**Hand-over after the visit: VTOL survey drone**

The customer is a specialist maker of survey aircraft that sells through dealers to mapping and pipeline crews. They work from field edges without a runway, so they want a fixed-wing drone that takes off and lands vertically and cruises on its wing. The maker expects to sell 120 a year. Dealers do the repairs, so damaged units must come off with hand tools.

**Flight**
- Span 3.6 m. Take-off mass 30 kg with 8 kg of payload, so 22.4 kg ready to fly with the standard 380 g mapping camera.
- Two hours at about 90 km/h with that camera.
- Vertical thrust at least 1.4 times the take-off weight, for gusts.
- Pull-ups and gusts of 3 g.
- Touchdown at 1.5 m/s on rough ground.

**Payload**
- The camera looks straight down and needs isolating from vibration.
- Other payloads weigh up to 8 kg and take up to 6 litres, also with a view down.

**Power**
- 44.4 V nominal. Dealers already stock and charge a 22.2 V, 30 Ah pack of 210 x 90 x 70 mm and 2.6 kg, and it must run on those.
- Crews change packs in the field without tools.

**Handling**
- It travels in a van: no piece over 2.1 m long once taken apart.
- Two people rig it with hex keys.

**Environment**
- −10 to 40 °C, steady light rain, wet grass.

**The maker**
The trade is building and fitting out small aircraft. There is no laminating room and nobody trained to lay up composites, and that won't change for this product. At this volume they won't commission hardened moulding tools either. Bought composite stock is fine.

The designer's answer:

## A 30 kg aircraft without a laminating room

Carbon sandwich shells would be the light answer, but the maker can't lay them up. My sum of the pieces comes to about 25.8 kg ready to fly, an estimate still to be weighed. With 8 kg in place of the camera and its plate, that is about 33 kg. This misses the brief, so I size everything for 33 kg, or 324 N, and report the miss.

The cases are 1.4 x 324 = 454 N of vertical thrust, 3 x 324 = 972 N on the wing, and 0.5 x 33 x 1.5² = 37 J at touchdown, with the rotors still carrying the weight.

## Separate rotors for hover and cruise

Tilting rotors would save a motor. But cruise needs only about 27 N (lift-to-drag ratio of 12 assumed) against 324 N in hover, so a rotor that suits one suits the other badly, and a jammed tilt loses the aircraft. I take four fixed lift rotors and one pusher.

The lift propellers are 660 mm. At 560 mm the ideal hover power rises by 660/560, or 18 %.

The rotors stand on two booms, 1,125 mm apart fore and aft. That leaves 86 mm between the front disc and the wing's leading edge, and about 40 mm behind the trailing edge. The booms could run on to carry the tail, but they would be longer and the tail would need aligning at each rigging. They stop short, and the tail cone carries the tail.

The fin points down and doubles as the rear leg. The pusher's blades clear the floor by 347 − 241 = 106 mm.

## What each axis needs

**Lift rotors.** Hover at 33 kg takes about 2.5 N m each; the motors are rated at 3. At 77 A they give 0.053 x 77 = 4 N m and an estimated 13.3 kg of thrust. Each runs in two ball bearings, without gearing.

**Pusher.** 27 N at 25 m/s is 675 W, or 960 W at the shaft with a 70 % propeller. At 6,300 rpm that is 1.5 N m against 2 rated.

**Control surfaces.** The elevator pair is the hardest: 383 Pa x 0.0024 m³ x 0.25 = 0.23 N m. One 0.7 N m servo type drives all four linkages, at 1 to 1.

## Thrust goes through carbon, not through the pod

At full thrust a rotor pulls 130 N, 463 mm from the nearest boom bolt: 60 N m. The 30 x 28 mm carbon tube has 639 mm³ of section modulus, so it sees 94 MPa. The motor sits on an 8 mm bar of 7075 aluminium that reaches 40 mm into the tube, bonded and cross-screwed. The sintered nylon arm slid over it gives the outer shape and a seat for the controller, and isn't needed to carry the thrust.

Two M6 bolts hold each boom, 202 mm apart. Between 20 and −10 °C the nylon rib above shrinks by about 0.6 mm over that length and the tube hardly at all. So the 11.4 mm spigots have 12.2 mm seats.

## A wing of sheet, foam and bought carbon

Sintered skins 1 mm thick would weigh about 1.9 kg. Formed ASA, 0.45 mm thick on 2 to 3 mm of rigid foam, weighs about 1.6 kg and is a deeper section. Plywood ribs and webs are laser-cut.

Each panel slides over a 35 x 31 mm carbon joiner. At 3 g its lift of about 440 N acts 0.73 m outside the seam: 320 N m over 1,619 mm³ is 200 MPa. Where the joiner ends, the 15 x 1.5 mm carbon spar caps see about 175 MPa. A screw through an aluminium tongue keeps each panel on.

## Shells: formed where smooth, sintered where busy

The long sides of the hull and cone are vacuum-formed ASA in left and right halves, which need only simple forms at 120 a year. Hatches, root blocks, tail and pods carry laps, sockets and screw seats, so they are sintered PA12. Closed rooms get slots or windows to let the powder out. Six plywood frames and two carbon longerons carry loads between the bonded shells.

The nylon tailplane is bonded to its carbon spar only at the root, with 2.5 mm of room at each end. It shrinks about 1.35 mm a side from 20 to −10 °C.

## Landing on two springs and a fin

Rigid legs would pass the touchdown shock into plywood and nylon. I use bought glass-epoxy leaf springs, 35 x 7 mm. At 610 N and 75 mm each stores about 23 J, so 46 J for the pair.

Flattened, the lever is about 238 mm: 145 N m over 286 mm³ is 508 MPa, against 900. Even if the clamp took nothing off the outer screw row, the net section there would see about 770. The 7075 bracket sees about 275 of 503 MPa at its inner screws.

## Payload and batteries

The camera and its plate weigh 0.43 kg and hang on four silicone mounts of 1.3 N/mm, which gives 18 Hz against the rotors' 70 to 80 Hz.

Heavy payloads bolt to two aluminium rails under the wing's sleeves. At 3 g each takes 118 N over 115 mm, or 71 MPa at a hole; touchdown, at about 4.4 g, makes that 104 of 276. With the belly hatch off there is room for 162 x 184 x 236 mm, 7 litres; play and touchdown leave 6 of them.

One string of two packs has about 24 Ah to use. Even with the aircraft 5.2 kg lighter, cruise at about 16 A empties it in 1.5 hours, so I take two strings. Six packs would add 5.2 kg. The front pack stop comes off by two thumb screws, and both stops slide 6 mm each way for the balance.

## Leads that connect as it is rigged

A plug at each wing root and one for each motor at the boom mate as the pieces go together. The lift controllers sit in the pods, with short phase leads and their heat sinks in the airstream. Every controller has its own fuse and socket on the distribution board, under the centre cover.

## Building and servicing

The left hull lies in a jig. Belly, frames, trays and wing-root section go in, then the tail end and longerons, and the right side closes it. Each wing is built up on its lower skin, with leads laid before closing.

In the field the panels slide on and take one screw each, the booms four bolts in all and the tailplane two. Motors, controllers, servos and legs unscrew.

## Check against the brief

- **Span 3.6 m:** met, at 2 x 1,800 mm.
- **22.4 kg ready, 30 kg with 8 kg payload:** missed, at about 25.8 and 33 kg. At 30 kg it carries about 4.6 kg. I see no cheap way to lose 3.4 kg: will you accept 33 kg, or 4.6 kg of payload, each worsened by what the changes below weigh?
- **8 kg and 6 litres, with a view down:** room and rails met, with 6 litres; the mass is as above. Large payloads need the hatch off, which opens the bay to rain. At a 1.5 m/s touchdown the legs give about 67 mm, so a 7-litre payload, 80 mm above the floor, has only 13 mm to spare on level ground. So payloads must be at most 217 mm deep. At 156 x 178 mm, with 3 mm of play all round in the opening, that is still 6 litres and leaves 32 mm for rough ground, to be drop-tested, with a skirt closing the opening.
- **Camera isolation:** 18 Hz by calculation; images to be tested. It looks straight down through the belly window.
- **Two hours at 90 km/h:** to be tested. 48 Ah usable, less 6 for hover, at about 20 A gives 2.1 hours, which is thin. The drag with stopped lift propellers and the packs' capacity at −10 °C must be worked out first.
- **Thrust 1.4 times weight:** 4 x 13.3 / 33 = 1.6 by estimate; to be tested on a stand.
- **3 g:** joiner and caps hold, at 200 and 175 MPa where such carbon typically bears 500 or more; bonds and nylon ribs to be load-tested.
- **Touchdown at 1.5 m/s:** not shown yet, even when both legs share it: 508 of 900 MPa leaves out fatigue and the notches at the screw holes, to be worked out. The autopilot must also hold thrust until the legs settle; without it they give about 90 mm. One-legged landings, belly and frames to be drop-tested. At 75 mm one leg stores only 23 of the 37 J, but the aircraft then rolls towards the other. With the foot 0.27 m out and an estimated 5 kg m² in roll, the first leg takes 37 / (1 + 33 x 0.27² / 5) = 25 J. That is 78 mm, and about 800 of 900 MPa at the outer screws if the clamp takes nothing: too close, so the clamp must be shown to relieve those screws, or the leg's root made wider, before the drop test. The fin is stiff and dislikes sideways drift, for which its new screws must be sized.
- **44.4 V and stock packs:** met for voltage and fit; whether the packs can give the peak current is to be tested. At full lift on tired packs each string gives about 154 A through a 125 A fuse, and in transition up to 177 A, for seconds only. A blown fuse could drop the aircraft. At 177/125 = 1.4 times its rating a fuse of this kind typically lasts tens of seconds, and one above 177 A would no longer guard the 160 A battery plugs. So its maker's curve, for a warm fuse, must be shown to outlast the longest transition.
- **Packs without tools:** met, by a latch, straps, plugs and two thumb screws.
- **2.1 m:** met; the fuselage is 1.90 m with pitot and motor shaft.
- **Rigging by two people with hex keys:** met for the tools; to be timed.
- **Repair with hand tools:** met for the screwed units, and wings and booms come off whole; hull, fin, wing skins and ailerons are bonded and need a workshop. Will you accept that for the hull? The fin, as rear leg, must be screwed on instead.
- **Cold, heat and wet:** boom bolts, tailplane and elevators have room to shrink, but the nylon boom arms are bonded to their carbon tubes, and that bond's shear must be worked out. The motor wells are open and rely on drains, and the fin's drain, 14.5 mm up, stands in wet grass; all to be tested. The front hatch, over the packs, needs a gasket like the centre cover's, and a lower ledge to make room for it. For 40 °C, the heat in packs, motors and controllers is still to be calculated.
- **120 a year without lay-up or hard tools:** met, except that the glass tape behind each wing's nose seam and the aramid hinge strips are cloth set in glue. That is a small lay-up: can your fitters do it?

The battery plugs are the only electrical isolation, so crews must treat a plugged-in aircraft as live. A latching isolator for 354 A, worked from outside the propellers' reach, must keep the motors dead until everyone is clear.

The model that follows doesn't have these changes yet, and their weight comes on top of the 25.8 kg. Don't build from it until the isolator, the screwed fin and the front hatch's lower ledge are in and the fuses' curve and the legs' screw holes are checked; the skirt and gasket can follow.

design.py (build123d, millimetres) builds the pieces and their assembly, and ends with product, the parts list, where each made piece names the folder of its shop programs. Its other words: bodies: what moves as one, the first standing still; joins: how the copies of a body hold; joints: a tree, each at 0 in the pose drawn; loops: pins that close a linkage; cables: drawn only; order: each copy with the way it comes from, and how far; show: about six seconds of the product at work; yearly: how many are made in a year; spec: the ratings, loads, sizes and flows of such a product; drives: what moves each axis; tools: tool points with their payload; balances: it walks, flies, swims or balances. Part 1 of 5:

FILE: design.py
import math
from bisect import bisect
from functools import cache

from build123d import *

# x runs to the left wing tip, y aft, z up. Handed pieces are drawn for the left side.

GLUE = 0.1  # bond line
BUTT = 0.15  # bond line between formed shells
SEAM = 0.4  # half of the gap round a hatch

# ---- Fuselage
BODY_ROWS = [  # y, half width, bottom, top, widest line, fullness above, fullness below
    (-644, 5, 296, 306, 301, 2, 2), (-642, 15, 287, 316, 301, 2, 2), (-635, 29, 275, 331, 302, 2, 2),
    (-617, 49, 258, 354, 305, 2, 2), (-580, 70, 239, 382, 311, 2.1, 2.1), (-520, 90, 222, 415, 320, 2.1, 2.2),
    (-440, 106, 208, 442, 330, 2.2, 2.3), (-340, 116, 199, 462, 341, 2.3, 2.4), (-200, 120, 194, 474, 348, 2.5, 2.6),
    (-60, 118, 195, 473, 351, 2.7, 2.6), (80, 113, 198, 459, 352, 2.8, 2.6), (240, 99, 210, 435, 348, 3, 2.6),
    (400, 82, 231, 417, 338, 2.7, 2.4), (560, 68, 252, 399, 330, 2.4, 2.2), (720, 59, 270, 391, 332, 2.3, 2.2),
    (880, 54, 285, 389, 339, 2.5, 2.3), (1064, 50, 304, 389, 347, 3, 2.8)]
FAIRING_ROWS = [  # x, leading edge, trailing edge, half thickness above, below, droop of the trailing edge
    (0, -208, 372, 31.8, 50, -2), (40, -199, 360, 31.4, 50, -2), (75, -180, 318, 30.2, 50, -2), (95, -162, 272, 29, 46, -1),
    (108, -152, 243, 28.2, 38, 0), (118, -147, 229, 27.8, 31, 0), (128, -146, 224, 27.5, 27.5, 0)]
WALL, REBATE, LEDGE = 1.2, 1.4, 2.8  # depths under the outer face
HULL_SHEET = 1.6  # thins to the wall
NOSE_Y, TAIL_Y = BODY_ROWS[0][0], BODY_ROWS[-1][0]
CENTRE_END, HULL_END, CONE_END, LAP = 118, 515, 845, 8  # bonded, filled joints between the fuselage's pieces
KEEL_STRAP = (16, 1)  # width and thickness of the straps inside the seam of the two sides, between the panels' laps
KEEL_STRAPS = {"Nose keel": (-625, -161, -1), "Rear keel": (344, 506, -1), "Cone keel": (524, 836, -1), "Cone crown": (553, 836, 1)}  # ends; below or above
BACK_SIDE = [(-188, 402, 0), (432, 402, 12), (447, 500, 0), (-188, 500, 0)]  # the hull's cut-outs: y, z, corner radius
BELLY_SIDE = [(-152, 228, 22), (166, 260, 12), (166, 170, 0), (-152, 170, 0)]
COOLER_SIDE = [(205, 222, 12), (335, 238, 12), (335, 170, 0), (205, 170, 0)]
ROOT_WEBS_Y, ROOT_WEB = (-54, -27, -15, -3, 100), (4, 12, 425)  # from the wing's roots to the sides, over the main frame and under the sleeves: thickness, depth, top
LEDGE_OUT, LEDGE_IN = 5, 9  # a hatch's ledge, each side of its seam
HATCH_SIDE = [(-508, 378, 12), (-183, 387, 14), (-135, 500, 0), (-618, 500, 0)]
HATCH_WAY = Vector(0, 0.35, 0.94).normalized()
HATCH_PEG, PEG_D = Vector(0, -521, 412), 6
PEG_SCREW = Plane(HATCH_PEG + HATCH_WAY, (1, 0, 0), HATCH_WAY).location  # sunk in the hatch, it stiffens the peg
HATCH_LATCH, COVER_LATCH = (-61, -195), (0, 220)
LATCH_DEPTH, LATCH_TRAVEL, LATCH_KNOB, LATCH_SCREWS = 2.4, 8, -4, [(-5, 16), (5, 16)]
KEEPER = (-12, 12, 33, 48, -1.7, 0)  # over the front hatch's bolt, which passes under it by half its travel
LEDGE_RIB = (3, 5, 33, 44, -7, -1.5)  # under the ledge, on each side of the cover's bolt
COVER_PLAN = [(-103, 0, 18), (103, 0, 18), (103, 170, 150), (76, 260, 45), (-76, 260, 45), (-103, 170, 150)]
COVER_WALL, GUTTER, COVER_LEDGE = 1.5, 2.9, 4.1  # depths of the cover, and of its ledge's two faces; the latch's bolt bears under it
GASKET_W, GASKET_T, GASKET_IN = 3, 2, 5  # squeezed by 30 %; the gutter outside it runs over at the rear corners
SLOT_RIM, SHUTTER = 0.8, (8, 17, 1)  # the rim round the slot of the cover's latch, and the shutter that the knob carries over it
HINGE_X, HINGE_SEAT, HINGE_RISE, HINGE_SCREWS, COVER_OPEN = 55, 476, 2.5, (13, 22), 110
EYES_Y = (-94, -9)  # blanked sockets for the balancing sling
EYE_RING, EYE_WEB = (12, 3, 24), (4, 458)  # the rear one hangs on a ring round the main sleeve: width, wall and its neck's length; the web to the front one: thickness and underside
BAY_Y, BAY_MID, BAY_SIZE, BAY_SCREW, BAY_INSERT = 45, 55, (180, 202), 95, 6  # the payload's place; its hatch in the belly, 162 x 184 clear
DRAIN_D, HULL_DRAIN, BAY_DRAIN = 4, (14, -175), (12, -24)  # at the lowest place of each room
BELLY_DRAINS = [(0, -144), (0, -80), (42, -80), (-42, -80)]
WINDOW_D, WINDOW_Z, WINDOW_T = 70, 200, 3
PITOT = Pos(0, NOSE_Y, 301) * Rot(94, 0, 0)
PITOT_D, PITOT_OUT, PITOT_IN = 7, 78, 30
ANTENNA = Pos(0, 329, 429) * Rot(-4.5, 0, 0)
RECEIVER = Pos(0, 406, 416.5) * Rot(-6.5, 0, 0)
BUTTON, BUTTON_BOSS = Pos(0, 538, 400) * Rot(-5, 0, 0), 14

# ---- Frames, trays and what they carry
FRAME_T, TRAY_T = 4, 3
FRAMES_Y = (-368, -164, -56, 175, 575, 780)  # front faces
LONGERON = (Vector(90, FRAMES_Y[2] + 0.5, 325), Vector(38, 795, 338))
LONGERON_D, LONGERON_L, SOCKET_L = 10, 1120, 26  # from the main frame to the tail end's rear wall
FLOOR_Z, FLOOR_HALF = 261, (96, 101)  # battery tray: underside, half width in front and behind
PACK, PACK_Y = (90, 210, 70), -207  # here the packs balance the aircraft near 32 % of the mean chord
STOP, STOP_T, STOP_R, STOP_SCREWS = (50, 40, 115), 3, 4, [(-12, -24), (12, -24)]  # the packs' two stops: width, foot, height
STOP_WINDOW = (30, 64, 12, 0, 72)  # width, height, radius, place
STOP_SLIDE, STOP_PAD = 6, (46, 100, 3)  # each stop slides so far either way, for the packs' length and the balance
STRAPS_Y, STRAP_W, STRAP_T = (-295, -210), 25, 1  # both under the hatch
PACK_SOCKET, PACK_PLUG = (28, 13, 10), (32, 16, 22)  # QS9: width, height, length
FUSE, FUSE_AT, FUSE_EAR, FUSE_STUD = (46, 24, 22), (65, -72), 28, 15  # holder; its place; its screws and its studs, from the middle
BUS_LEAD = (103, 343)  # where the packs' leads run aft
DECK_X, DECK_Y, LOWER_Z, PILLAR_H = 70, (-42, 112), 322, 60
SHELF_X, SHELF_END, DECK_EAR = 58, 240, 80  # the lower tray's tail, which carries the board under the centre cover, and its ears on the main frame
UPPER_Z = LOWER_Z + TRAY_T + PILLAR_H
LUG_X, LUG_T, LUG_TAP = 58, 6, (8, 11)  # depths of thread and drill
BOARD, BOARD_T, BOARD_Y, BOARD_RISE = (108, 120), 2, 176, 8
BOARD_HOLES = [(x, y) for x in (-49, 49) for y in (-55, 55)]
BOARD_Z = LOWER_Z + TRAY_T + BOARD_RISE
INLET, INLET_HOLE = [(-14, -49), (14, -49)], 5.3  # plus and minus, for M5 ring lugs
OUTLETS_X, OUTLET_PINS, OUTLET_HOLE = (32, 16, 0, -16, -32), (4, 15), 4.7  # XT90: left rear and front, pusher, right front and rear; y of plus and minus
RAILS, RAIL_PITCH = {"left servo": (47, 4), "right servo": (-47, 4), "payload": (38, 42)}, 5  # XT30: the plus pin
REGULATOR, REGULATOR_X, POWER_CASE = (26, 50, 14), 36, (50, 32, 24)
# A heavy payload is bolted to two rails under the pillars, in place of the camera's plate, and brings its own dampers. It has 3 l inside the hatch;
# with the hatch off it reaches through the belly to 80 above the floor, clear of the legs' stroke: 7 l, which holds the rated 8 kg at 1.15 kg/l
RAIL, RAIL_END, RAIL_HOLES, RAIL_PITCH_Y = (12, 6), 7, 5, 20  # width and thickness; its length past the pillars; its M4 holes
RAIL_Z = LOWER_Z - RAIL[1]
# The camera and its plate, 0.43 kg, hang on four soft mounts of 1.3 N/mm: 18 Hz, against the rotors' 80 Hz and the pusher's 105 to 133 Hz.
DAMPERS, DAMPER_H = [(x, BAY_Y + y) for x in (-38, 38) for y in (-56, 56)], 5
DAMPER_D, DAMPER_TOP, DAMPER_WALL, DAMPER_NECK, DAMPER_SLEEVE = 22, 13, 1, 12, 5.5  # its hollow cushion stands on the tray, and the plate hangs on its free sleeve
REBOUND_RING, PLATE_T = (14, 2), 2  # the ring lies on the plate, and meets the tray only after 3 mm
PLATE_Z = LOWER_Z - DAMPER_H - PLATE_T
CAMERA_SCREWS = [(x, y) for x in (-28, 28) for y in (-20, 20)]

# ---- Wing, in its chord plane
WING = Pos(0, 0, 428) * Rot(-2, 0, 0)
ROOT_X, TIP_X, ROOT_GAP = FAIRING_ROWS[-1][0], 1731, 0.5
WING_ROWS = [(ROOT_X, *FAIRING_ROWS[-1][1:4]), (TIP_X, -23, 198, 16)]  # x, leading edge, trailing edge, half thickness
TIP_ROWS = [  # x, z, cant, leading edge, trailing edge, half thickness
    (TIP_X, 0, 0, *WING_ROWS[1][1:]), (1750, 1, 6, -21, 198, 15), (1768, 5, 18, -15, 198, 12.5), (1783, 14, 34, -3, 199, 9),
    (1793, 27, 48, 16, 200, 5.5), (1798, 39, 56, 42, 202, 3), (1800, 48, 60, 76, 204, 1.4)]
TIP_WALL = 1.1
CAMBER, EDGE, SKIN, SHEET = 0.53, 1.2, 0.45, 0.5  # NACA 4415 at the root; the sheet thins to the skin
CORE_T, CORE_CHORD, CORE_NOTCH = {1: 3, -1: 2}, (0.04, 0.95), 0.78  # rigid foam, thicker under the upper skin, which lift presses; the parts of the chord where it ends, and at the aileron
NOSE_TAPE_W, NOSE_TAPE_T = 20, 0.5  # laps the skins' seam; the wedge behind the cores is filled with glue
JOINERS = [(-15, 12, 35, 31), (100, 11, 16, 14)]  # y, z, outside, bore
JOINER_L, SLEEVE_WALL, SLEEVE_PLAY = 1200, 1, (0.2, 0.4)  # the joiners are ground; the main one locates the wing, the rear one only keeps its angle
RIB_T, ROOT_RIB_T, BOOM_RIB_T = 2, 6, 28
SKIN_IN, CORE_IN = SKIN + 0.15, SKIN + GLUE  # depths of what is bonded to a skin
RIB_IN, RIB_CHORD = {side: SKIN_IN + t + GLUE for side, t in CORE_T.items()}, 0.91
SPAR_AT, CAP, WEB_T, SPAR_X = 0.21, (15, 1.5), 3, (ROOT_X + ROOT_GAP + ROOT_RIB_T + 2 * GLUE, 1712)  # part of the chord, carbon caps, web, ends
SERVO_X, FRAME_EAR = 1150, 33
STOP_RIB_X = JOINER_L / 2 + 0.8  # clear of the joiners' ends
RIBS_X = (300, STOP_RIB_X - RIB_T, STOP_RIB_X, 915, SERVO_X - FRAME_EAR - GLUE - RIB_T, SERVO_X + FRAME_EAR + GLUE, 1450)  # inner faces
WING_SLEEVE_L = RIBS_X[2] - ROOT_X - ROOT_GAP
REAR_SPAR_Y, REAR_SPAR_X = 80, (215, RIBS_X[3] - GLUE)
SHEAR_BLOCK, SHEAR_WALL = (40, 29), 1.7  # length and height
SHEAR_BLOCKS_X = (SPAR_X[0], RIBS_X[1] - GLUE - SHEAR_BLOCK[0])
LOCK, TONGUE, LOCK_SEAT = (120, 27), (22, 6, 16), 40  # screw's x and y; tongue's width, thickness and underside; head's seat
PLUG_AT, PLUG = (66, 12), (40, 22, 18)  # wing connector
AILERON_X, HINGE_Y, AILERON_GAP, BEVEL = 930, 155.5, 1, 30
AILERON_SPAR_Y, AILERON_SPAR_X = HINGE_Y - 2 - RIB_T / 2, (RIBS_X[3] + RIB_T + GLUE, SPAR_X[1])  # backs the hinge, and laps the skins' seam
TAPE_T, TAPE_R, TAPE_LEG = 0.5, 0.5, 9  # the hinge strip
SKIN_EDGE, SKIN_DRAFT, SKIN_SEAM, PEDESTAL = 1.5, 1.5, 0.8, 7  # radius and draft of the skins' turned-in edges, and their seam's height

# ---- Booms, about their own axis
BOOM_X, BOOM_Z, CANT = 481, 395, 6  # the rotors lean outward
MOTORS_Y, BOLTS_Y, BOOM_PLUGS_Y = (-535, 590), (-72, 130), (24, 58)  # a plug for each motor
POD_ROWS = [  # as the body's, y from the motor toward the wing
    (-81, 2, 2, 7, 5, 2, 2), (-77, 9, -3, 11, 5, 2.3, 2), (-64, 23, -12, 14, 5, 2.8, 2), (-40, 41, -22, 15, 5, 3.5, 2.2),
    (0, 51, -26, 16, 5, 4, 2.4), (35, 45, -25, 18, 4, 3.2, 2.4), (65, 33, -23, 19, 2, 2.4, 2.3), (105, 27, -20, 20, 0, 2.2, 2.2)]
SADDLE_ROWS = [
    (-200, 28, -21, 22, 0, 2.2, 2.2), (-160, 28, -21, 25, 0, 2.2, 2.2), (-120, 29, -21, 34, 0, 2.6, 2.2), (-60, 29, -21, 35, 0, 3.2, 2.2),
    (130, 29, -21, 32, 0, 3.2, 2.2), (218, 29, -21, 26, 0, 2.5, 2.2), (290, 28, -21, 23, 0, 2.2, 2.2)]
BOOM_ROWS = [(MOTORS_Y[0] + r[0], *r[1:]) for r in POD_ROWS] + SADDLE_ROWS + [(MOTORS_Y[1] - r[0], *r[1:]) for r in POD_ROWS[::-1]]
BOOM_SPLITS, BOOM_WALL, BOOM_GAP = (-30, 95), 0.9, 1  # bonded butts under the wing, and the room for its skin
TUBE_D, TUBE_END = 30, 58  # carbon core, and how far it stops short of a motor
TUBE_L = MOTORS_Y[1] - MOTORS_Y[0] - 2 * TUBE_END
COLLAR_D, COLLAR_BORE, COLLAR_W, COLLAR_TOP, SPIGOT_D, SPIGOT_H = 36, TUBE_D + 0.1, 16, 20.5, 11.4, 8
SPIGOT_SEAT, BUSH_BORE = 12.2, 7  # spigots and bolts have play, as the nylon rib shrinks in the cold and the carbon tube does not
BUSH_D, BUSH_NECK, BUSH_H, BUSH_STEP = 16, 12, (45, 34), 9
BOOM_WASHER = (18, 6.4, 1.6)  # DIN 9021 M6
BOOM_PLUG_D, BOOM_PLUG_Z = 22, (16.5, 29, 52)  # foot of the plug, mating face, top of the socket
SOCKET_OUTLET, PLUG_OUTLETS, BOOM_PLUG_KEY = 14, {1: 13, -1: 10}, 8  # widths of the lead ways that clock the socket and, outboard and inboard, the plug; their flat
MOTOR_PLATE, MOTOR_HEAD, MOTOR_PCD = (24, 8), (28.8, 30), 30  # the bar's width and thickness; its head, over which the arm slides
MOTOR_Z, PLATE_GRIP, CROSS_SEAT = MOTOR_PLATE[1] / 2, 40, -19.5  # the bar's length in the tube; the seat of the screw through both
CROSS_Y, PLATE_WINDOW = TUBE_END + PLATE_GRIP / 2, (13, 18, 68)  # the window in the bar: width and ends
LIFT_D, LIFT_H, HUB_H, CLAMP_T, CLAMP_D, PROP_PCD = 88, 33, 8, 3, 30, 20
LIFT_BLADE = [  # radius, chord, leading edge, pitch angle, half thickness, height: 26 x 8.5 in, the fitted size
    (10, 24, 12, 0, 3, 4), (28, 27, 13, 8, 3, 4), (50, 42, 18, 19, 2.6, 5), (80, 63, 23, 19, 2.4, 6), (115, 67, 25, 16, 2.2, 5),
    (170, 58, 22, 12, 1.8, 5), (230, 46, 17, 9, 1.4, 5), (285, 34, 12, 7, 1, 5), (318, 25, 8, 6, 0.8, 5), (330, 12, 0, 6, 0.5, 5)]
PARKED = (-81, -86, -2, -12)  # blades of the front right, rear left, front left and rear right rotor
LIFT_ESC, PUSH_ESC, ESC_EAR = (30, 66, 16), (44, 86, 22), 5
LIFT_ESC_AT = Pos(0, 12, -26)
BOOM_DRAINS = [(20, y) for y in MOTORS_Y] + [(5, y) for y in (-40, 32, 105)]  # on the low, outboard side of each pod, arm and saddle
PUSH_ESC_AT = Pos(0, 270, 212.5) * Rot(7, 0, 0)

# ---- Tail
TAIL_Z, TAIL_EDGE, TAIL_WALL, FIN_WALL = 387, 0.7, 0.9, 1
TAIL_ROWS = [(0, 880, 1058, 10), (548, 915, 1013, 6.2), (562, 920, 1012, 5.9), (568, 930, 1011, 5.2)]  # x, leading edge, trailing edge, half thickness
TAIL_BOLTS = [(910, 8, 25), (1018, 4.5, 20)]  # y, head's seat, length
TAIL_SPAR_Y, TAIL_SPAR_D, TAIL_SPAR_L, TAIL_RIBS = 965, 8, 900, (190, 320, 447)
TAIL_SPAR_ROOM = 2.5  # at each end, as the nylon tailplane shrinks in the cold and slides on its carbon spar
# The powder leaves each bay of the tailplane by windows in line through root and ribs, and by two slots in the cove, which also drain it
TAIL_WINDOW, COVE_SLOT, COVE_SLOTS_X = (938, 30, 13, 7.5), (16, 5), (135, 175, 210, 280, 340, 428, 466, 517)  # y, length, height at the root and the last rib
ELEVATOR_Y, ELEVATOR_X, KNUCKLES_X, ELEVATOR_HORN_X, TAIL_LEAD = 985, 65, (100, 300, 535), -118, (18, 938)
FIN_ROWS = [(4, 971, 1049, 5.6), (120, 936, 1054, 7.8), (220, 905, 1058, 9.8), (250, 893, 1059, 10.6), (270, 874, 1060, 12), (286, 846, 1060, 14.5), (316, 815, 1061, 21)]
RUDDER_Y, RUDDER_Z, RUDDER_HORN_Z, FIN_POST_Y, FIN_POST_Z = 1012, (14, 263), 216, 993, (12, 352)
PIN_D, PIN_PLAY, COVE_GAP, COVE_LIP = 3, 0.3, 0.7, 3.4
FIN_Z, FIN_LEAD_Y = RUDDER_Z[1] + COVE_GAP, 920  # the fin's bonded joint
BULKHEAD_T, BULKHEAD_HOLES = 3, [(16, 15, 319), (6, 24, 302)]  # across the tail end at the fin's post; on each side, diameter, x and z of a way for leads and of a drain
FIN_DRAIN = (976, 14.5)  # y and z, on the left
ELEVATOR_ROD, ELEVATOR_ROD_D, ELEVATOR_ROD_R = (85, 25), 5, 7.5  # the U that joins the elevators: half its span, and its legs
ELEVATOR_PIN_D, ELEVATOR_PIN_L, PIN_SCREW_L, RUDDER_PIN_L, PIN_POINT = 2, 470, 6.5, 267, 0.5
PIN_END_ROOM = 1  # at each end, as the nylon elevator shrinks more in the cold than its steel pin
ELEVATOR_PIN_X = TAIL_ROWS[-1][0] - PIN_SCREW_L - PIN_END_ROOM - ELEVATOR_PIN_L  # its inner end
NOSE_WALL, ELEVATOR_HOLLOWS, RUDDER_HOLLOW = 1, [(111, 289), (311, 524)], (24, 253)  # the noses are hollow between the pins' short seats
FUNNEL, NOSE_SLOT, NOSE_SLOTS_X = 8, (16, 4), (135, 200, 265, 335, 415, 500)  # each hollow leads its pin into the seat, and lets its powder out into the cove
PIN_KEEPER, KEEPER_SEAT, KEEPER_SCREW = (5.6, 14, 1), 3, -7.5  # the plate under the rudder's pin; its depth in the fin's foot; its screw, from the pin
TAIL_PLUG_D, TAIL_PLUG_Z = (12, 8), (362, 369, 376, 383)  # socket and plug; the socket's foot, floor and top, the plug's top
FIREWALL_T, SPACER_H, CROSS_T, PUSH_Z, PUSH_PCD, MOUNT_INSERT = 3, 10, 3, 347, 35, 8
LEAD_SLOT, GROMMET_T = (20, 9, 4, 0, -28), 1.5  # for the pusher's leads: width, height, radius, place
CROSS_HOLES = [(x, z) for x in (-37, 37) for z in (-24, 24)]
PUSH_D, PUSH_H, PUSH_HUB, PUSH_PARKED = 78, 58, 14, -9
PUSH_BLADE = [  # as the lift blade's: 19 x 10 in
    (8, 24, 12, 0, 4, 7), (28, 24, 12, 25, 4, 7), (60, 32, 14, 33, 3, 7), (110, 40, 16, 22, 2.4, 7),
    (165, 34, 13, 15, 1.7, 7), (215, 23, 8, 12, 1.1, 7), (235, 15, 4, 11, 0.8, 7), (241.5, 7, -1, 11, 0.5, 7)]

# ---- Servo and linkage, the same at all four surfaces: a parallelogram, so 1 to 1
ARM, LINK, ARM_X, ARM_T = 24, 46, 19.25, 2.5
ROD_D, ROD_L, CLEVIS_W, CLEVIS_L, LINK_PIN = 2.5, 30, 6, 16, 2
SERVO_FRAME, SERVO_MID, SERVO_FACE, SERVO_FLOOR, SERVO_COVER_T = (54, 48), -9, -7.5, 6.5, 1
SERVO_RIM = 1.5  # round a frame that is sintered into the fin or the tailplane
SERVO_LUGS = [(0, -27.7), (0, 9.7)]
SERVO_COVER_SCREWS = [(x, SERVO_MID + y) for x in (-23.5, 23.5) for y in (-20.5, 20.5)]
SERVO_LEAD_X, SERVO_LEAD_WAY = 11, 9  # a lead passes with its plug on
AILERON_DIP, AILERON_LEAN = 14, 3.3

# ---- Legs
GEAR = Pos(0, -120, 192.5) * Rot(-9.4, 0, 0)
KNEE_X, LEG_ANGLE, BRACKET_W, BRACKET_T, BRACKET_ARM, ARM_THICK = 46, 37.5, 36, 13, 46, 12
LEG_W, LEG_T, LEG_START, LEG_CLAMP_T = 35, 7, 6, 3
LEG_SCREWS = [(x, y) for x in (14, 38) for y in (-9, 9)]
GEAR_BOLTS, GEAR_PAD, GEAR_PLATE = [(x, y) for x in (-24, 24) for y in (-9, 9)], 11, (66, 36, 6)
GEAR_WEB, GEAR_FLANGE = (33.5, 38.5), (26, 53, 3)  # the webs from the pad to both frames and the tray: faces; their flanges' edges and thickness
FRAME_BOLTS, FRAME_LEAD = [(x, z) for x in (-46, 46) for z in (222, 248)], (68, 240)  # through those flanges; the hole for a lead beside them

PILOT = {2.2: 1.7, 2.9: 2.3}  # for thread-forming screws
CLEAR = {2: 2.4, 2.2: 2.5, 2.9: 3.3, 3: 3.4, 4: 4.5, 5: 5.5, 6: 6.6}
FLIP = Rot(180, 0, 0)
ON_FLOOR = (Align.CENTER, Align.CENTER, Align.MIN)


# ---------------------------------------------------------------- forms
def steps(first, last, count):
    return [first + (last - first) * k / count for k in range(count + 1)]


def between(rows, at):
    """The row at that station, on a fair curve through the given rows."""
    def slope(j, i):
        spans = [(rows[m + 1][0] - rows[m][0], rows[m + 1][i] - rows[m][i]) for m in (j - 1, j) if 0 <= m < len(rows) - 1]
        if spans[0][1] * spans[-1][1] <= 0:
            return 0
        return sum(rise / run ** 2 for run, rise in spans) / sum(1 / run for run, _ in spans)

    k = min(max(bisect([r[0] for r in rows], at) - 1, 0), len(rows) - 2)
    a, b = rows[k], rows[k + 1]
    h = b[0] - a[0]
    t = (at - a[0]) / h
    return [(1 + 2 * t) * (1 - t) ** 2 * a[i] + t * t * (3 - 2 * t) * b[i] + h * t * (1 - t) * ((1 - t) * slope(k, i) - t * slope(k + 1, i)) for i in range(1, len(a))]


def spot(place, x=0, y=0, z=0):
    return (place * Pos(x, y, z)).position


def way(place, x=0, y=0, z=1):
    return spot(place, x, y, z) - spot(place)


def sided(place, side):
    """A place on the left (1), or its mirror image on the right (-1)."""
    o, x, z = spot(place), way(place, 1, 0, 0), way(place)
    return Plane((side * o.X, o.Y, o.Z), (x.X, side * x.Y, side * x.Z), (side * z.X, z.Y, z.Z)).location


def block(x0, x1, y0, y1, z0, z1):
    return Solid.make_box(x1 - x0, y1 - y0, z1 - z0, Plane((x0, y0, z0)))


def rod(d, a, b):
    a, b = Vector(a), Vector(b)
    return Solid.make_cylinder(d / 2, (b - a).length, Plane(a, z_dir=b - a))


def post(d, x, y, z0, z1):
    return rod(d, (x, y, z0), (x, y, z1))


def outline(corners, grow=0):
    with BuildSketch() as sketch:
        Polygon(*[c[:2] for c in corners], align=None)
        for x, y, radius in corners:
            if radius:
                fillet(sketch.vertices().sort_by_distance((x, y, 0))[0], radius)
        if grow:
            offset(amount=grow, kind=Kind.INTERSECTION)
    return sketch.face()


def oblong(width, length, radius, x=0, y=0):
    return [(x + i * width / 2, y + j * length / 2, radius) for i, j in ((-1, -1), (1, -1), (1, 1), (-1, 1))]


def prism(face, start, end, plane=Plane.XY):
    return Solid.extrude(plane.offset(start) * face, plane.z_dir * (end - start))


def ring_of(d, count=4, start=45):
    return [(d / 2 * math.cos(math.radians(a)), d / 2 * math.sin(math.radians(a))) for a in steps(start, start + 360, count)[:-1]]


def hull_point(rows, y, angle):
    half, bottom, top, mid, above, below = between(rows, y)
    c, s = math.cos(math.radians(angle)), math.sin(math.radians(angle))
    high, n = (top - mid, above) if s > 0 else (mid - bottom, below)
    r = (abs(c) ** n + abs(s) ** n) ** (-1 / n)
    return Vector(half * r * c, y, mid + high * r * s)


def hull_normal(rows, y, angle):
    along = hull_point(rows, y + 0.1, angle) - hull_point(rows, y - 0.1, angle)
    return along.cross(hull_point(rows, y, angle + 0.1) - hull_point(rows, y, angle - 0.1)).normalized()


def hull_inside(rows, y, angle, inset):
    n = hull_normal(rows, y, angle)
    return hull_point(rows, y, angle) - Vector(n.X, 0, n.Z) * (inset / (1 - n.Y ** 2))


def hull_section(rows, y, inset=0):
    """The outline across y, so deep under the outer face."""
    edges = []
    for start in (0, 180):
        points = [hull_inside(rows, y, a, inset) for a in steps(start, start + 180, 12)]
        rise = Vector(0, 0, (points[6].Z - points[0].Z) * math.pi / 12)
        edges.append(Edge.make_spline(points, [rise, -rise], parameters=list(range(13)), scale=False))
    return Wire(edges)


def hull(rows, stations, inset=0):
    return Solid.make_loft([hull_section(rows, y, inset) for y in stations])


def body(y0, y1, inset=0):
    """A length of the fuselage; its sections crowd toward the nose."""
    roots = steps(math.sqrt(y0 - NOSE_Y), math.sqrt(y1 - NOSE_Y), 30 if y0 < -600 else min(round((y1 - y0) / 18) + 1, 22))
    return hull(BODY_ROWS, [NOSE_Y + r * r for r in roots], inset)


def on_body(x, y):
    """The place on the fuselage's upper face over that point."""
    angle = min(steps(1, 179, 712), key=lambda a: abs(hull_point(BODY_ROWS, y, a).X - x))
    normal = hull_normal(BODY_ROWS, y, angle)
    return Plane(hull_point(BODY_ROWS, y, angle), Vector(0, 1, 0).cross(normal), normal).location


def foil_point(u, side, lead, trail, half, camber=0, edge=TAIL_EDGE, inset=0, droop=0):
    """A point of a four-digit NACA section: at u of the chord, above (1) or below (-1)."""
    def at(u):
        form = 10 * (0.2969 * u ** 0.5 - 0.126 * u - 0.3516 * u ** 2 + 0.2843 * u ** 3 - 0.1036 * u ** 4)
        mean = 1 - ((u - 0.4) / (0.4 if u < 0.4 else 0.6)) ** 2
        return Vector(lead + u * (trail - lead), half * (side * form + camber * mean) + side * edge * u + droop * u ** 3)

    along = (at(u + 1e-4) - at(u)).normalized() if u else Vector(0, side)
    return at(u) + Vector(along.Y, -along.X) * (side * inset)


def foil(plane, lead, trail, half, lower=None, end=1, inset=0, **shape):
    """The section in a plane whose x runs aft, cut off square at that part of the chord; the inset is one depth, or one for each side."""
    depth = inset if isinstance(inset, dict) else {1: inset, -1: inset}
    spots = [end * (1 - math.cos(math.radians(a))) / (1 - math.cos(math.radians(135))) for a in steps(0, 135, 14)]
    points = [foil_point(u, 1, lead, trail, half, inset=depth[1], **shape) for u in spots[::-1]]
    points += [foil_point(u, -1, lead, trail, lower or half, inset=depth[-1], **shape) for u in spots[1:]]
    points = [plane.from_local_coords(p) for p in points]
    return Wire([Edge.make_spline(points, parameters=list(range(len(points)))), Edge.make_line(points[-1], points[0])])


def fairing(inset=0):
    """The wing's root, blended across the back of the fuselage."""
    rows = [(-r[0], *r[1:]) for r in FAIRING_ROWS[:0:-1]] + FAIRING_ROWS
    return WING * Solid.make_loft([foil(Plane.YZ.offset(x), lead, trail, upper, lower, 1 - 0.022 * inset, camber=CAMBER, edge=EDGE, inset=inset, droop=droop)
                                   for x, lead, trail, upper, lower, droop in rows])


def on_fairing(y):
    """The place on the fairing's centre line."""
    _, lead, trail, half, _, droop = FAIRING_ROWS[0]
    a, b = (foil_point((v - lead) / (trail - lead), 1, lead, trail, half, CAMBER, EDGE, 0, droop) for v in (y, y + 1))
    return WING * Pos(0, a.X, a.Y) * Rot(math.degrees(math.atan(b.Y - a.Y)), 0, 0)


def wing_point(x, u, side, inset=0):
    p = foil_point(u, side, *between(WING_ROWS, x), CAMBER, EDGE, inset)
    return Vector(x, p.X, p.Y)


def chord_part(rows, x, y):
    lead, trail, _ = between(rows, x)
    return (y - lead) / (trail - lead)


def wing_section(x, inset=0, end=None, plane=None):
    lead, trail, half = between(WING_ROWS, x)
    return foil(plane or Plane.YZ.offset(x), lead, trail, half, end=end or 1 - inset / (trail - lead), camber=CAMBER, edge=EDGE, inset=inset)


def wing_body(x0, x1, inset=0):
    return Solid.make_loft([wing_section(x, inset) for x in steps(x0, x1, 8)])


def tail_body(rows, inset=0, end=1):
    return Solid.make_loft([foil(Plane.YZ.offset(x), *r, end=end, inset=inset) for x, *r in rows], ruled=True)


def fin_body(inset=0, end=1, foot=0):
    heights = steps(FIN_ROWS[0][0] + foot, FIN_ROWS[2][0], 6) + steps(FIN_ROWS[2][0], FIN_ROWS[-1][0] - foot, 6)[1:]
    return Solid.make_loft([foil(Plane((0, 0, z), (0, 1, 0), (0, 0, 1)), *between(FIN_ROWS, z), end=end, inset=inset) for z in heights])


def nose_radius(rows, at, y):
    """Of a tail surface's round nose, just under the fixed surface's half thickness at the hinge."""
    return foil_point(chord_part(rows, at, y), 1, *between(rows, at)).Y - 0.3


def cone(a, b, ra, rb):
    a, b = Vector(a), Vector(b)
    return Solid.make_loft([Wire.make_circle(ra + (rb - ra) * t, Plane(a + (b - a) * t, z_dir=b - a)) for t in steps(0, 1, 12)])


def pin_hollow(a, b, ra, rb, bore):
    """The room in a tail surface's nose from a to b, where it narrows to the bore of the hinge pin."""
    a, b = Vector(a), Vector(b)
    length = (b - a).length
    with BuildPart() as part:
        with BuildSketch(Plane.XZ):
            Polygon((0, 0), (ra, 0), (rb, length - FUNNEL), (bore / 2, length), (0, length), align=None)
        revolve(axis=Axis.Z)
    return Plane(a, z_dir=b - a).location * part.part


def other_hand(left):
    with BuildPart() as part:
        add(left)
        mirror(about=Plane.YZ, mode=Mode.REPLACE)
    return part.part


# ---------------------------------------------------------------- places
SIDES = (1, -1)
ACROSS = Plane.XZ.location  # a flat piece standing across the fuselage, its thickness toward the nose
LATCHES = [place * Pos(0, 0, -LATCH_DEPTH) for place in (on_body(*HATCH_LATCH), on_fairing(COVER_LATCH[1]))]
EYES = [Pos(0, y, spot(on_fairing(y)).Z - 0.5) for y in EYES_Y]
BAY_SEATS = [Pos(0, y, between(BODY_ROWS, y)[1] + 0.2) * FLIP for y in (BAY_MID - BAY_SCREW, BAY_MID + BAY_SCREW)]
SLEEVES = [spot(WING, 0, y, z) for y, z, _, _ in JOINERS]
SLEEVE_D = [d + 2 * SLEEVE_WALL for _, _, d, _ in JOINERS]
SLEEVE_BORE = [d + play for (_, _, d, _), play in zip(JOINERS, SLEEVE_PLAY)]
PILLARS = [(x, s.Y) for s in SLEEVES for x in (LUG_X, -LUG_X)]

BOOMS = {s: Pos(s * BOOM_X, 0, BOOM_Z) * Rot(0, s * CANT, 0) for s in SIDES}
POD_ENDS = [Pos(0, MOTORS_Y[0], 0), Pos(0, MOTORS_Y[1], 0) * Rot(0, 0, 180)]
PODS = [BOOMS[-1] * POD_ENDS[0], BOOMS[1] * POD_ENDS[1], BOOMS[1] * POD_ENDS[0], BOOMS[-1] * POD_ENDS[1]]  # two that turn left, two that turn right
ROTORS = [pod * Pos(0, 0, MOTOR_Z) * Rot(0, 0, angle) for pod, angle in zip(PODS, PARKED)]
UPRIGHT = Rot(0, -CANT, 0)  # plumb, seen from the left boom
BOLTS = [Pos(s * BOOM_X, y, BOOM_Z) for s in SIDES for y in BOLTS_Y]
PUSHER = Pos(0, TAIL_Y + FIREWALL_T + SPACER_H + CROSS_T, PUSH_Z) * Rot(-90, 0, 0)

AILERON_ENDS = (AILERON_X + AILERON_GAP, TIP_X - AILERON_GAP)
AILERON_L = AILERON_ENDS[1] - AILERON_ENDS[0]
STRIP_L = AILERON_L - 10
HINGE_ENDS = [wing_point(x, chord_part(WING_ROWS, x, HINGE_Y), 1) - Vector(0, 0, 1.4) for x in AILERON_ENDS]
HINGE_DIR = (HINGE_ENDS[1] - HINGE_ENDS[0]).normalized()
AILERON_HINGE = Plane(HINGE_ENDS[0], HINGE_DIR, HINGE_DIR.cross(Vector(0, 1, 0))).location
AILERON_FEET = [wing_point(x, chord_part(WING_ROWS, x, HINGE_Y), -1) for x in AILERON_ENDS] + [wing_point(AILERON_ENDS[0], 1, -1)]
AILERON = Plane(AILERON_FEET[0], AILERON_FEET[1] - AILERON_FEET[0], (AILERON_FEET[1] - AILERON_FEET[0]).cross(AILERON_FEET[2] - AILERON_FEET[0])).location
AILERON_HORN = AILERON_HINGE * Pos(SERVO_X + ARM_X - AILERON_ENDS[0], 0, 0)
TAIL = Pos(0, 0, TAIL_Z)
TAIL_PLUG = Pos(-TAIL_LEAD[0], TAIL_LEAD[1], 0)

# Each linkage: the horn's place on its hinge line, the side of the servo that the arm is on, the rod's dip, the servo's lean, the throw
LINKAGES = {
    "left aileron": (WING * AILERON_HORN, 1, AILERON_DIP, AILERON_LEAN, 20),
    "right aileron": (sided(WING * AILERON_HORN, -1), -1, AILERON_DIP, AILERON_LEAN, 20),
    "elevator": (TAIL * Pos(ELEVATOR_HORN_X, ELEVATOR_Y, 0), -1, 0, 0, 20),
    "rudder": (Pos(0, RUDDER_Y, RUDDER_HORN_Z) * Rot(0, 90, 0), -1, 0, 0, 25)}
HORNS, HANDS = [v[0] for v in LINKAGES.values()], [v[1] for v in LINKAGES.values()]
RODS = [horn * Pos(0, 0, -ARM) * Rot(dip, 0, 0) for horn, _, dip, _, _ in LINKAGES.values()]
ROD_ENDS = [Pos(0, -LINK, 0), Rot(0, 0, 180)]
ARMS = [horn * Rot(dip, 0, 0) * Pos(0, -LINK, 0) * Rot(-dip, 0, 0) for horn, _, dip, _, _ in LINKAGES.values()]
SERVOS = [arm * Pos(-hand * ARM_X, 0, 0) * Rot(lean, 0, 0) for arm, (_, hand, _, lean, _) in zip(ARMS, LINKAGES.values())]

KNEE = Pos(KNEE_X, 0, 0) * Rot(0, LEG_ANGLE, 0)  # on the bracket's upper face, x down the leg
KNEES = [GEAR * KNEE, sided(GEAR * KNEE, -1) * Rot(0, 0, 180)]

TOWARD_TIP = Rot(0, 90, 0)  # a tube along x
LONGERONS = [Plane(a, z_dir=b - a).location for a, b in ([Vector(s * p.X, p.Y, p.Z) for p in LONGERON] for s in SIDES)]
PACKS = [Pos(s * (PACK[0] / 2 + 0.05), PACK_Y, FLOOR_Z + TRAY_T + layer * PACK[2]) for layer in (0, 1) for s in SIDES]
PACK_PLUGS = [pack * Pos(0, -PACK[1] / 2, PACK[2] / 2) for pack in PACKS]
FUSES = [Pos(s * FUSE_AT[0], FUSE_AT[1], FLOOR_Z + TRAY_T) for s in SIDES]
HINGES = [Pos(s * HINGE_X, 0, HINGE_SEAT + HINGE_RISE) for s in SIDES]
ROOTS = [WING * Pos(ROOT_X, 0, 0), WING * Pos(-ROOT_X, 0, 0)]
HALF_TURNS = {1: Location(), -1: Rot(0, 0, 180)}
STOPS = [Pos(0, PACK_Y - s * (PACK[1] / 2 + STOP_PAD[2]), FLOOR_Z + TRAY_T) * HALF_TURNS[s] for s in SIDES]  # front, rear
BOOM_PLUGS = [Pos(s * BOOM_X, y, BOOM_Z) * HALF_TURNS[s] for s in SIDES for y in BOOM_PLUGS_Y]
GEAR_FRAMES = [Pos(0, FRAMES_Y[1], 0) * ACROSS, Pos(0, FRAMES_Y[2] + FRAME_T, 0) * Rot(0, 0, 180) * ACROSS]  # the frames' faces away from the legs
RUDDER_FOOT = Pos(0, RUDDER_Y, FIN_ROWS[0][0] + KEEPER_SEAT)
PUSH_ROTOR = PUSHER * Rot(0, 0, PUSH_PARKED)
AUTOPILOT, RADIO, RC_RECEIVER = (Pos(x, BAY_Y + y, UPPER_Z + TRAY_T) for x, y in ((0, 0), (-42, 5), (42, 5)))
POWER_MODULE = Pos(0, -20, LOWER_Z + TRAY_T)
REGULATORS = [Pos(s * REGULATOR_X, BAY_Y, LOWER_Z + TRAY_T) for s in SIDES]
AIRSPEED = Pos(0, FRAMES_Y[0], 243) * Rot(90, 0, 0)
ESCS = [(pod * LIFT_ESC_AT, LIFT_ESC) for pod in PODS] + [(PUSH_ESC_AT, PUSH_ESC)]


# ---------------------------------------------------------------- features that several pieces share
def side_prism(corners, grow):
    return prism(outline(corners, grow), -150, 150, Plane.YZ)


def hatch_prism(grow):
    return side_prism(HATCH_SIDE, grow)


def cover_prism(grow):
    return prism(outline(COVER_PLAN, grow), 425, 500)


def bay_prism(grow):
    return prism(outline(oblong(*BAY_SIZE, 25, y=BAY_MID), grow), 180, 280)


def drain(x, y):
    return post(DRAIN_D, x, y, 180, 210)


def latch_slot(grow=0):
    return outline(oblong(3.8, LATCH_TRAVEL + 4.2, 1.8, y=LATCH_KNOB - LATCH_TRAVEL / 2), grow)


def panel(corners, y0, y1, hatch=lambda grow: [], ledge=LEDGE_OUT):
    """What fills a cut-out of the hull, with a lap under the hull's rim and a ledge under its hatch; and the room inside it."""
    outside = (body(y0, y1) & side_prism(corners, -2 * GLUE)) - hatch(SEAM) + (body(y0, y1, REBATE) & side_prism(corners, LAP))
    return outside, (body(y0 - 2, y1 + 2, WALL) & side_prism(corners, -5)) - hatch(ledge) + body(y0 - 1, y1 + 1, LEDGE)


def esc_seat(size):
    """The frame round a motor controller whose heat sink lies in the skin, and what is cut from it."""
    w, l, h = size
    ears = [(0, s * (l / 2 + ESC_EAR)) for s in SIDES]
    cuts = [block(-w / 2 - 0.5, w / 2 + 0.5, -l / 2 - 0.5, l / 2 + 0.5, -8, h), block(-5.5, 5.5, -l / 2 - 9.5, l / 2 + 9.5, -8, 5)]
    return block(-w / 2 - 2.5, w / 2 + 2.5, -l / 2 - 11, l / 2 + 11, -8, 14), cuts + [post(PILOT[2.9], x, y, 0, 15) for x, y in ears]


def latch_seat(place):
    """The pad under a hatch for its latch, and the slot and screw holes through it."""
    slot = prism(latch_slot(), -1, 6)
    holes = [post(d, x, y, z, 6) for x, y in LATCH_SCREWS for d, z in ((CLEAR[2], -1), (4.4, 1.8))]
    return place * block(-8.5, 8.5, -23, 23, 0, 6), [place * cut for cut in (slot, *holes)]


def hinge_seat(toward):
    """Under the cover's two hinges, ahead of its seam (-1) or behind: the bosses, the flat pads, and what is cut from them."""
    near, far = sorted((toward * 3, toward * (HINGE_SCREWS[1] + 5)))
    bosses = [block(x - 4, x + 4, near, far, HINGE_SEAT - 7, 490) for x in (HINGE_X, -HINGE_X)]
    pads = [block(x - 9, x + 9, near, far, HINGE_SEAT - 2.2, HINGE_SEAT) for x in (HINGE_X, -HINGE_X)]
    cuts = [block(x - 9.5, x + 9.5, near - 3.5, far + 3.5, HINGE_SEAT, 490) for x in (HINGE_X, -HINGE_X)]
    return bosses, pads, cuts + [post(PILOT[2.2], x, toward * y, HINGE_SEAT - 8, 490) for x in (HINGE_X, -HINGE_X) for y in HINGE_SCREWS]


def servo_seat():
    """The frame that a servo lies in, and what is cut from it."""
    frame = prism(outline(oblong(*SERVO_FRAME, 4, y=SERVO_MID)), SERVO_FACE, SERVO_FLOOR)
    pocket = block(-21.5, 21.5, -24.5, 8.5, -12, 5.3) - block(-4, 4, 6.3, 9, 1, 6) + block(-4, 4, -31.5, 13.5, -12, 1)
    recess = prism(outline(oblong(*SERVO_FRAME, 4, y=SERVO_MID), 0.2), -14, SERVO_FACE)
    pilots = [post(PILOT[2.2], x, y, 0, 6.2) for x, y in SERVO_LUGS] + [post(PILOT[2.2], x, y, -9, -0.5) for x, y in SERVO_COVER_SCREWS]
    half = SERVO_LEAD_WAY / 2  # the lead drops into a notch, from which a tunnel leads on
    ways = [block(x - half, x + half, y, -24, z, 5.3) for x in (SERVO_LEAD_X, -SERVO_LEAD_X) for y, z in ((-29, -12), (-35, 5.3 - SERVO_LEAD_WAY))]
    return frame, [pocket, recess, *pilots, *ways]


def servo_block():
    """In the fin and the tailplane, what joins a servo's frame to both skins."""
    return prism(outline(oblong(*SERVO_FRAME, 4, y=SERVO_MID), SERVO_RIM), -14, 14)


def tail_insert_z(index):
    y = TAIL_BOLTS[index][0]
    return round(TAIL_Z + foil_point(chord_part(TAIL_ROWS[:2], 0, y), -1, *TAIL_ROWS[0][1:]).Y - 1, 1)


# ---------------------------------------------------------------- fuselage
HULL_STATIONS = [NOSE_Y + r * r for r in steps(0, 15, 17)] + steps(NOSE_Y + 225, CONE_END + 40, 60)[1:]
ROOM_STATIONS = [NOSE_Y + WALL + GLUE] + HULL_STATIONS[2:]
PITOT_HOLE = PITOT * post(PITOT_D + 2 * GLUE, 0, 0, -PITOT_IN, 5)


def hull_cutouts():
    return [(outline(HATCH_SIDE, SEAM) + outline(BACK_SIDE)).face(), outline(BELLY_SIDE), outline(COOLER_SIDE)]


def shell_half(y0, y1):
    """A length of the formed left side, which gives both the hull and the cone."""
    return (hull(BODY_ROWS, HULL_STATIONS) - hull(BODY_ROWS, ROOM_STATIONS, WALL)) & block(BUTT / 2, 150, y0, y1, 150, 500)


@cache
def make_hull():
    with BuildPart() as part:
        add(shell_half(NOSE_Y - 1, HULL_END - BUTT / 2))
        add([PITOT_HOLE, drain(*HULL_DRAIN), *[prism(face, -150, 150, Plane.YZ) for face in hull_cutouts()]], mode=Mode.SUBTRACT)
    return part.part


def make_nose_plug():
    with BuildPart() as part:
        add(hull(BODY_ROWS, ROOM_STATIONS[:10], WALL).moved(Pos(0, 3 * GLUE, 0)))
        split(bisect_by=Plane.XZ.offset(-NOSE_Y - 18), keep=Keep.TOP)
        add(hull(BODY_ROWS, steps(NOSE_Y + 7, NOSE_Y + 19, 8), LEDGE + 0.5) - PITOT * post(13, 0, 0, -PITOT_IN, 0), mode=Mode.SUBTRACT)
        add(PITOT_HOLE, mode=Mode.SUBTRACT)
    return part.part


def make_keel_strap(name):
    (y0, y1, face), (width, thickness) = KEEL_STRAPS[name], KEEL_STRAP
    middle = between(BODY_ROWS, y0)[3]
    with BuildPart() as part:
        add(body(y0, y1, REBATE))
        add(body(y0 - 1, y1 + 1, REBATE + thickness), mode=Mode.SUBTRACT)
        add(block(-width / 2, width / 2, y0 - 1, y1 + 1, *sorted((middle, middle + face * 200))), mode=Mode.INTERSECT)
    return part.part

def make_hatch_sill():
    y, z, _ = BACK_SIDE[0]
    lug = Plane(HATCH_PEG, (1, 0, 0), HATCH_WAY).location * prism(outline(oblong(44, 22, 6, y=-3)), -12, 12)
    with BuildPart() as part:
        add(body(-580, -160, REBATE))
        add(hatch_prism(LAP), mode=Mode.INTERSECT)
        add((body(-581, -470, 2 * LEDGE) + body(-485, -159, LEDGE) + hatch_prism(-LEDGE_IN)) - lug, mode=Mode.SUBTRACT)  # thicker in front, round the peg's lug
        add(block(-150, 150, y - 2 * GLUE, 0, z - LAP - 2 * GLUE, 500), mode=Mode.SUBTRACT)
        add(rod(PEG_D + 0.5, HATCH_PEG + HATCH_WAY * 12, HATCH_PEG - HATCH_WAY * 12), mode=Mode.SUBTRACT)
    return part.part


@cache
def fuselage_back():
    """The top of the fuselage with the wing's roots."""
    front, foot, _ = BACK_SIDE[0]
    outside, room = panel(BACK_SIDE, front, 460, hatch_prism)
    hinge_bosses, hinge_pads, hinge_cuts = hinge_seat(-1)
    (plug_y, plug_z), (plug_w, plug_h, plug_l), (tongue_w, tongue_t, tongue_z) = PLUG_AT, PLUG, TONGUE
    bosses = [ANTENNA * post(16, 0, 0, -10, 5), RECEIVER * block(-20, 20, -20, 20, -6, 5), *hinge_bosses, *[eye * post(11, 0, 0, -9, 5) for eye in EYES]]
    bosses.append(prism(outline(oblong(EYE_RING[0], EYE_RING[2], 0, y=SLEEVES[0].Y)), SLEEVES[0].Z, 490))
    bosses.append(block(-EYE_WEB[0] / 2, EYE_WEB[0] / 2, EYES_Y[0] + 4, SLEEVES[0].Y, EYE_WEB[1], 490))
    web_t, web_depth, web_top = ROOT_WEB
    bosses += [block(-150, 150, y - web_t / 2, y + web_t / 2, foot - 2 * LAP, web_top) - body(y - web_t, y + web_t, web_depth) for y in ROOT_WEBS_Y]
    holes = [WING * rod(d + 2 * GLUE, (-140, y, z), (140, y, z)) for (y, z, _, _), d in zip(JOINERS, SLEEVE_D)]
    for s in SIDES:
        x0, x1 = sorted((s * (ROOT_X - plug_l), s * (ROOT_X + 2)))
        bosses += [WING * rod(d + 6, (x0, y, z), (x1, y, z)) for (y, z, _, _), d in zip(JOINERS, SLEEVE_D)]
        bosses.append(WING * block(x0, x1, LOCK[1] - 23, plug_y + plug_w / 2 + 3, plug_z - plug_h / 2 - 3, 50))
        x0, x1 = sorted((s * (ROOT_X - plug_l - 1), s * (ROOT_X + 2)))
        holes.append(WING * block(x0, x1, plug_y - plug_w / 2 - GLUE, plug_y + plug_w / 2 + GLUE, plug_z - plug_h / 2 - GLUE, plug_z + plug_h / 2 + GLUE))
        holes.append(WING * block(x0, x1, LOCK[1] - tongue_w / 2 - 0.3, LOCK[1] + tongue_w / 2 + 0.3, tongue_z - 0.4, tongue_z + tongue_t))
        holes += [WING * post(CLEAR[5], s * LOCK[0], LOCK[1], tongue_z - 4, 50), WING * post(10.5, s * LOCK[0], LOCK[1], LOCK_SEAT, 50)]
    room += fairing(WALL) & block(3 - ROOT_X, ROOT_X - 3, -134, 300, foot + 6, 500)
    room -= (cover_prism(LEDGE_OUT) & WING * block(-150, 150, -20, 300, 4, 80)) - fairing(COVER_LEDGE)
    with BuildPart() as part:
        add(outside)
        add((fairing() & block(-150, 150, front + 1, 400, foot + 0.5, 500)) - hatch_prism(2 * SEAM))
        add(room - bosses, mode=Mode.SUBTRACT)
        add(hatch_prism(-LEDGE_IN), mode=Mode.SUBTRACT)
        add((cover_prism(SEAM) & WING * block(-150, 150, -20, 300, 5, 80)) - fairing(GUTTER), mode=Mode.SUBTRACT)  # the cover's gutter and opening
        add(cover_prism(-LEDGE_IN), mode=Mode.SUBTRACT)
        add([LATCHES[1] * block(*sorted(s * x for x in LEDGE_RIB[:2]), *LEDGE_RIB[2:]) for s in SIDES])
        add([*hinge_pads, LATCHES[0] * block(*KEEPER), ANTENNA * post(14, 0, 0, -6, 0), RECEIVER * post(34, 0, 0, -3, 0)])
        add(hinge_cuts + holes, mode=Mode.SUBTRACT)
        add([ANTENNA * post(8 + 2 * GLUE, 0, 0, -11, 1), ANTENNA * post(14.5, 0, 0, 0, 5)], mode=Mode.SUBTRACT)
        add([RECEIVER * block(-21, 21, -21, 21, 0, 5), RECEIVER * post(10, 0, 0, -8, 1)], mode=Mode.SUBTRACT)
        add([eye * post(d, 0, 0, z, 5) for eye in EYES for d, z in ((8.4, 0), (5, -6), (4.4, -10))], mode=Mode.SUBTRACT)
    return part.part


def make_centre_section():
    """Its ends cap the wing's sleeves, which lie in the root blocks."""
    width, wall, _ = EYE_RING
    with BuildPart() as part:
        add(fuselage_back() & block(-150, 150, -300, CENTRE_END, 300, 500))
        split(bisect_by=Plane(WING).offset(JOINERS[0][1]), keep=Keep.TOP)
        with BuildSketch(Plane.YZ), Locations((SLEEVES[0].Y, SLEEVES[0].Z)):
            Circle(SLEEVE_D[0] / 2 + wall)
            Circle(SLEEVE_D[0] / 2 + GLUE, mode=Mode.SUBTRACT)
        extrude(amount=width / 2, both=True)
    return part.part


@cache
def make_root_block():
    with BuildPart() as part:
        add(fuselage_back() & block(0, 150, -300, CENTRE_END, 300, 500))
        split(bisect_by=Plane(WING).offset(JOINERS[0][1]), keep=Keep.BOTTOM)
    return part.part


def make_rear_fairing():
    with BuildPart() as part:
        add(fuselage_back() & block(-150, 150, CENTRE_END, 500, 300, 500))
    return part.part


def make_belly_panel():
    outside, room = panel(BELLY_SIDE, BELLY_SIDE[0][0] - 20, BELLY_SIDE[1][0] + 20, bay_prism, LAP)
    main, top, (near, far, flange) = FRAMES_Y[2], FLOOR_Z - GLUE, GEAR_FLANGE
    front, back = FRAMES_Y[1] + FRAME_T + GLUE, main - GLUE
    beams = [block(*sorted(s * x for x in GEAR_WEB), front, back, 150, top) + [block(*sorted((s * near, s * far)), y, y + flange, 150, top) for y in (front, back - flange)]
             for s in SIDES]
    bosses = [GEAR * block(-GEAR_WEB[1] + 1, GEAR_WEB[1] - 1, -20, 20, -5, GEAR_PAD), *beams, *[seat * post(10, 0, 0, -12, 5) for seat in BAY_SEATS]]
    bosses.append(block(-100, 100, main - 3, main + FRAME_T + 3, 150, 260) - body(main - 20, main + 20, LEDGE - 0.05))
    with BuildPart() as part:
        add(outside)
        add(GEAR * block(-34, 34, -BRACKET_W / 2 - 1, BRACKET_W / 2 + 1, 0, GEAR_PAD - 1))  # pad for the leg bracket
        add(room - bosses, mode=Mode.SUBTRACT)
        add([beam & body(front - 10, back + 10, LEDGE - 1) for beam in beams])
        add([rod(CLEAR[4], (x, front - 1, z), (x, back + 1, z)) for x, z in FRAME_BOLTS], mode=Mode.SUBTRACT)
        add([rod(16, (-far, FUSE_AT[1], top), (far, FUSE_AT[1], top))], mode=Mode.SUBTRACT)  # clear of the fuses' nuts
        add(bay_prism(-LEDGE_IN) - [seat * post(9, 0, 0, -12, 5) for seat in BAY_SEATS], mode=Mode.SUBTRACT)
        add([seat * post(d, 0, 0, z, 5) for seat in BAY_SEATS for d, z in ((4, -REBATE - BAY_INSERT), (CLEAR[3], -13))], mode=Mode.SUBTRACT)
        add([drain(*at) for at in BELLY_DRAINS], mode=Mode.SUBTRACT)
        add([GEAR * block(-45, 45, -20, 20, -6, 0), *[GEAR * post(CLEAR[5], x, y, -1, GEAR_PAD + 1) for x, y in GEAR_BOLTS]], mode=Mode.SUBTRACT)
    return part.part


def make_cooler_panel():
    """It holds the pusher's controller with its heat sink in the air stream"""
    outside, room = panel(COOLER_SIDE, COOLER_SIDE[0][0] - 20, COOLER_SIDE[1][0] + 20)
    frame, cuts = esc_seat(PUSH_ESC)
    with BuildPart() as part:
        add(outside)
        add([room - PUSH_ESC_AT * frame, *[PUSH_ESC_AT * cut for cut in cuts]], mode=Mode.SUBTRACT)
    return part.part


@cache
def make_cone():
    with BuildPart() as part:
        add(shell_half(HULL_END + BUTT / 2, CONE_END - BUTT))
        add(BUTTON * post(BUTTON_BOSS + 0.5, 0, 0, -5, 5), mode=Mode.SUBTRACT)
    return part.part


def make_cone_sleeve():
    """The strap inside the joint of hull and cone, with the arming button's seat"""
    end = spot(BUTTON).Y + BUTTON_BOSS
    with BuildPart() as part:
        add(body(HULL_END - LAP, end, REBATE))
        add(body(HULL_END - LAP - 1, end + 1, LEDGE), mode=Mode.SUBTRACT)
        add(block(-100, 100, HULL_END + LAP, end + 1, 150, 500) - block(-BUTTON_BOSS, BUTTON_BOSS, 0, end + 1, 350, 500), mode=Mode.SUBTRACT)
        add(BUTTON * post(BUTTON_BOSS, 0, 0, -5, 0))
        add(BUTTON * post(7, 0, 0, -6, 1), mode=Mode.SUBTRACT)
    return part.part


def rudder_cone(grow, past):
    z0, z1 = RUDDER_Z
    return cone((0, RUDDER_Y, z0 - past), (0, RUDDER_Y, z1 + past), *[nose_radius(FIN_ROWS, z, RUDDER_Y) + grow for z in RUDDER_Z])


def fin_room(z0, z1):
    return fin_body(FIN_WALL, 0.8, 8) & block(-30, 30, CONE_END, RUDDER_Y - 10, z0, z1)


def fin_holes():
    """For the fin's post, the rudder's pin and the servo's lead."""
    return [post(TAIL_SPAR_D + 2 * GLUE, 0, FIN_POST_Y, FIN_POST_Z[0], 400), post(PIN_D + 2 * GLUE, 0, RUDDER_Y, 0, FIN_Z + 11), post(12, 0, FIN_LEAD_Y, FIN_Z - 6, 300)]
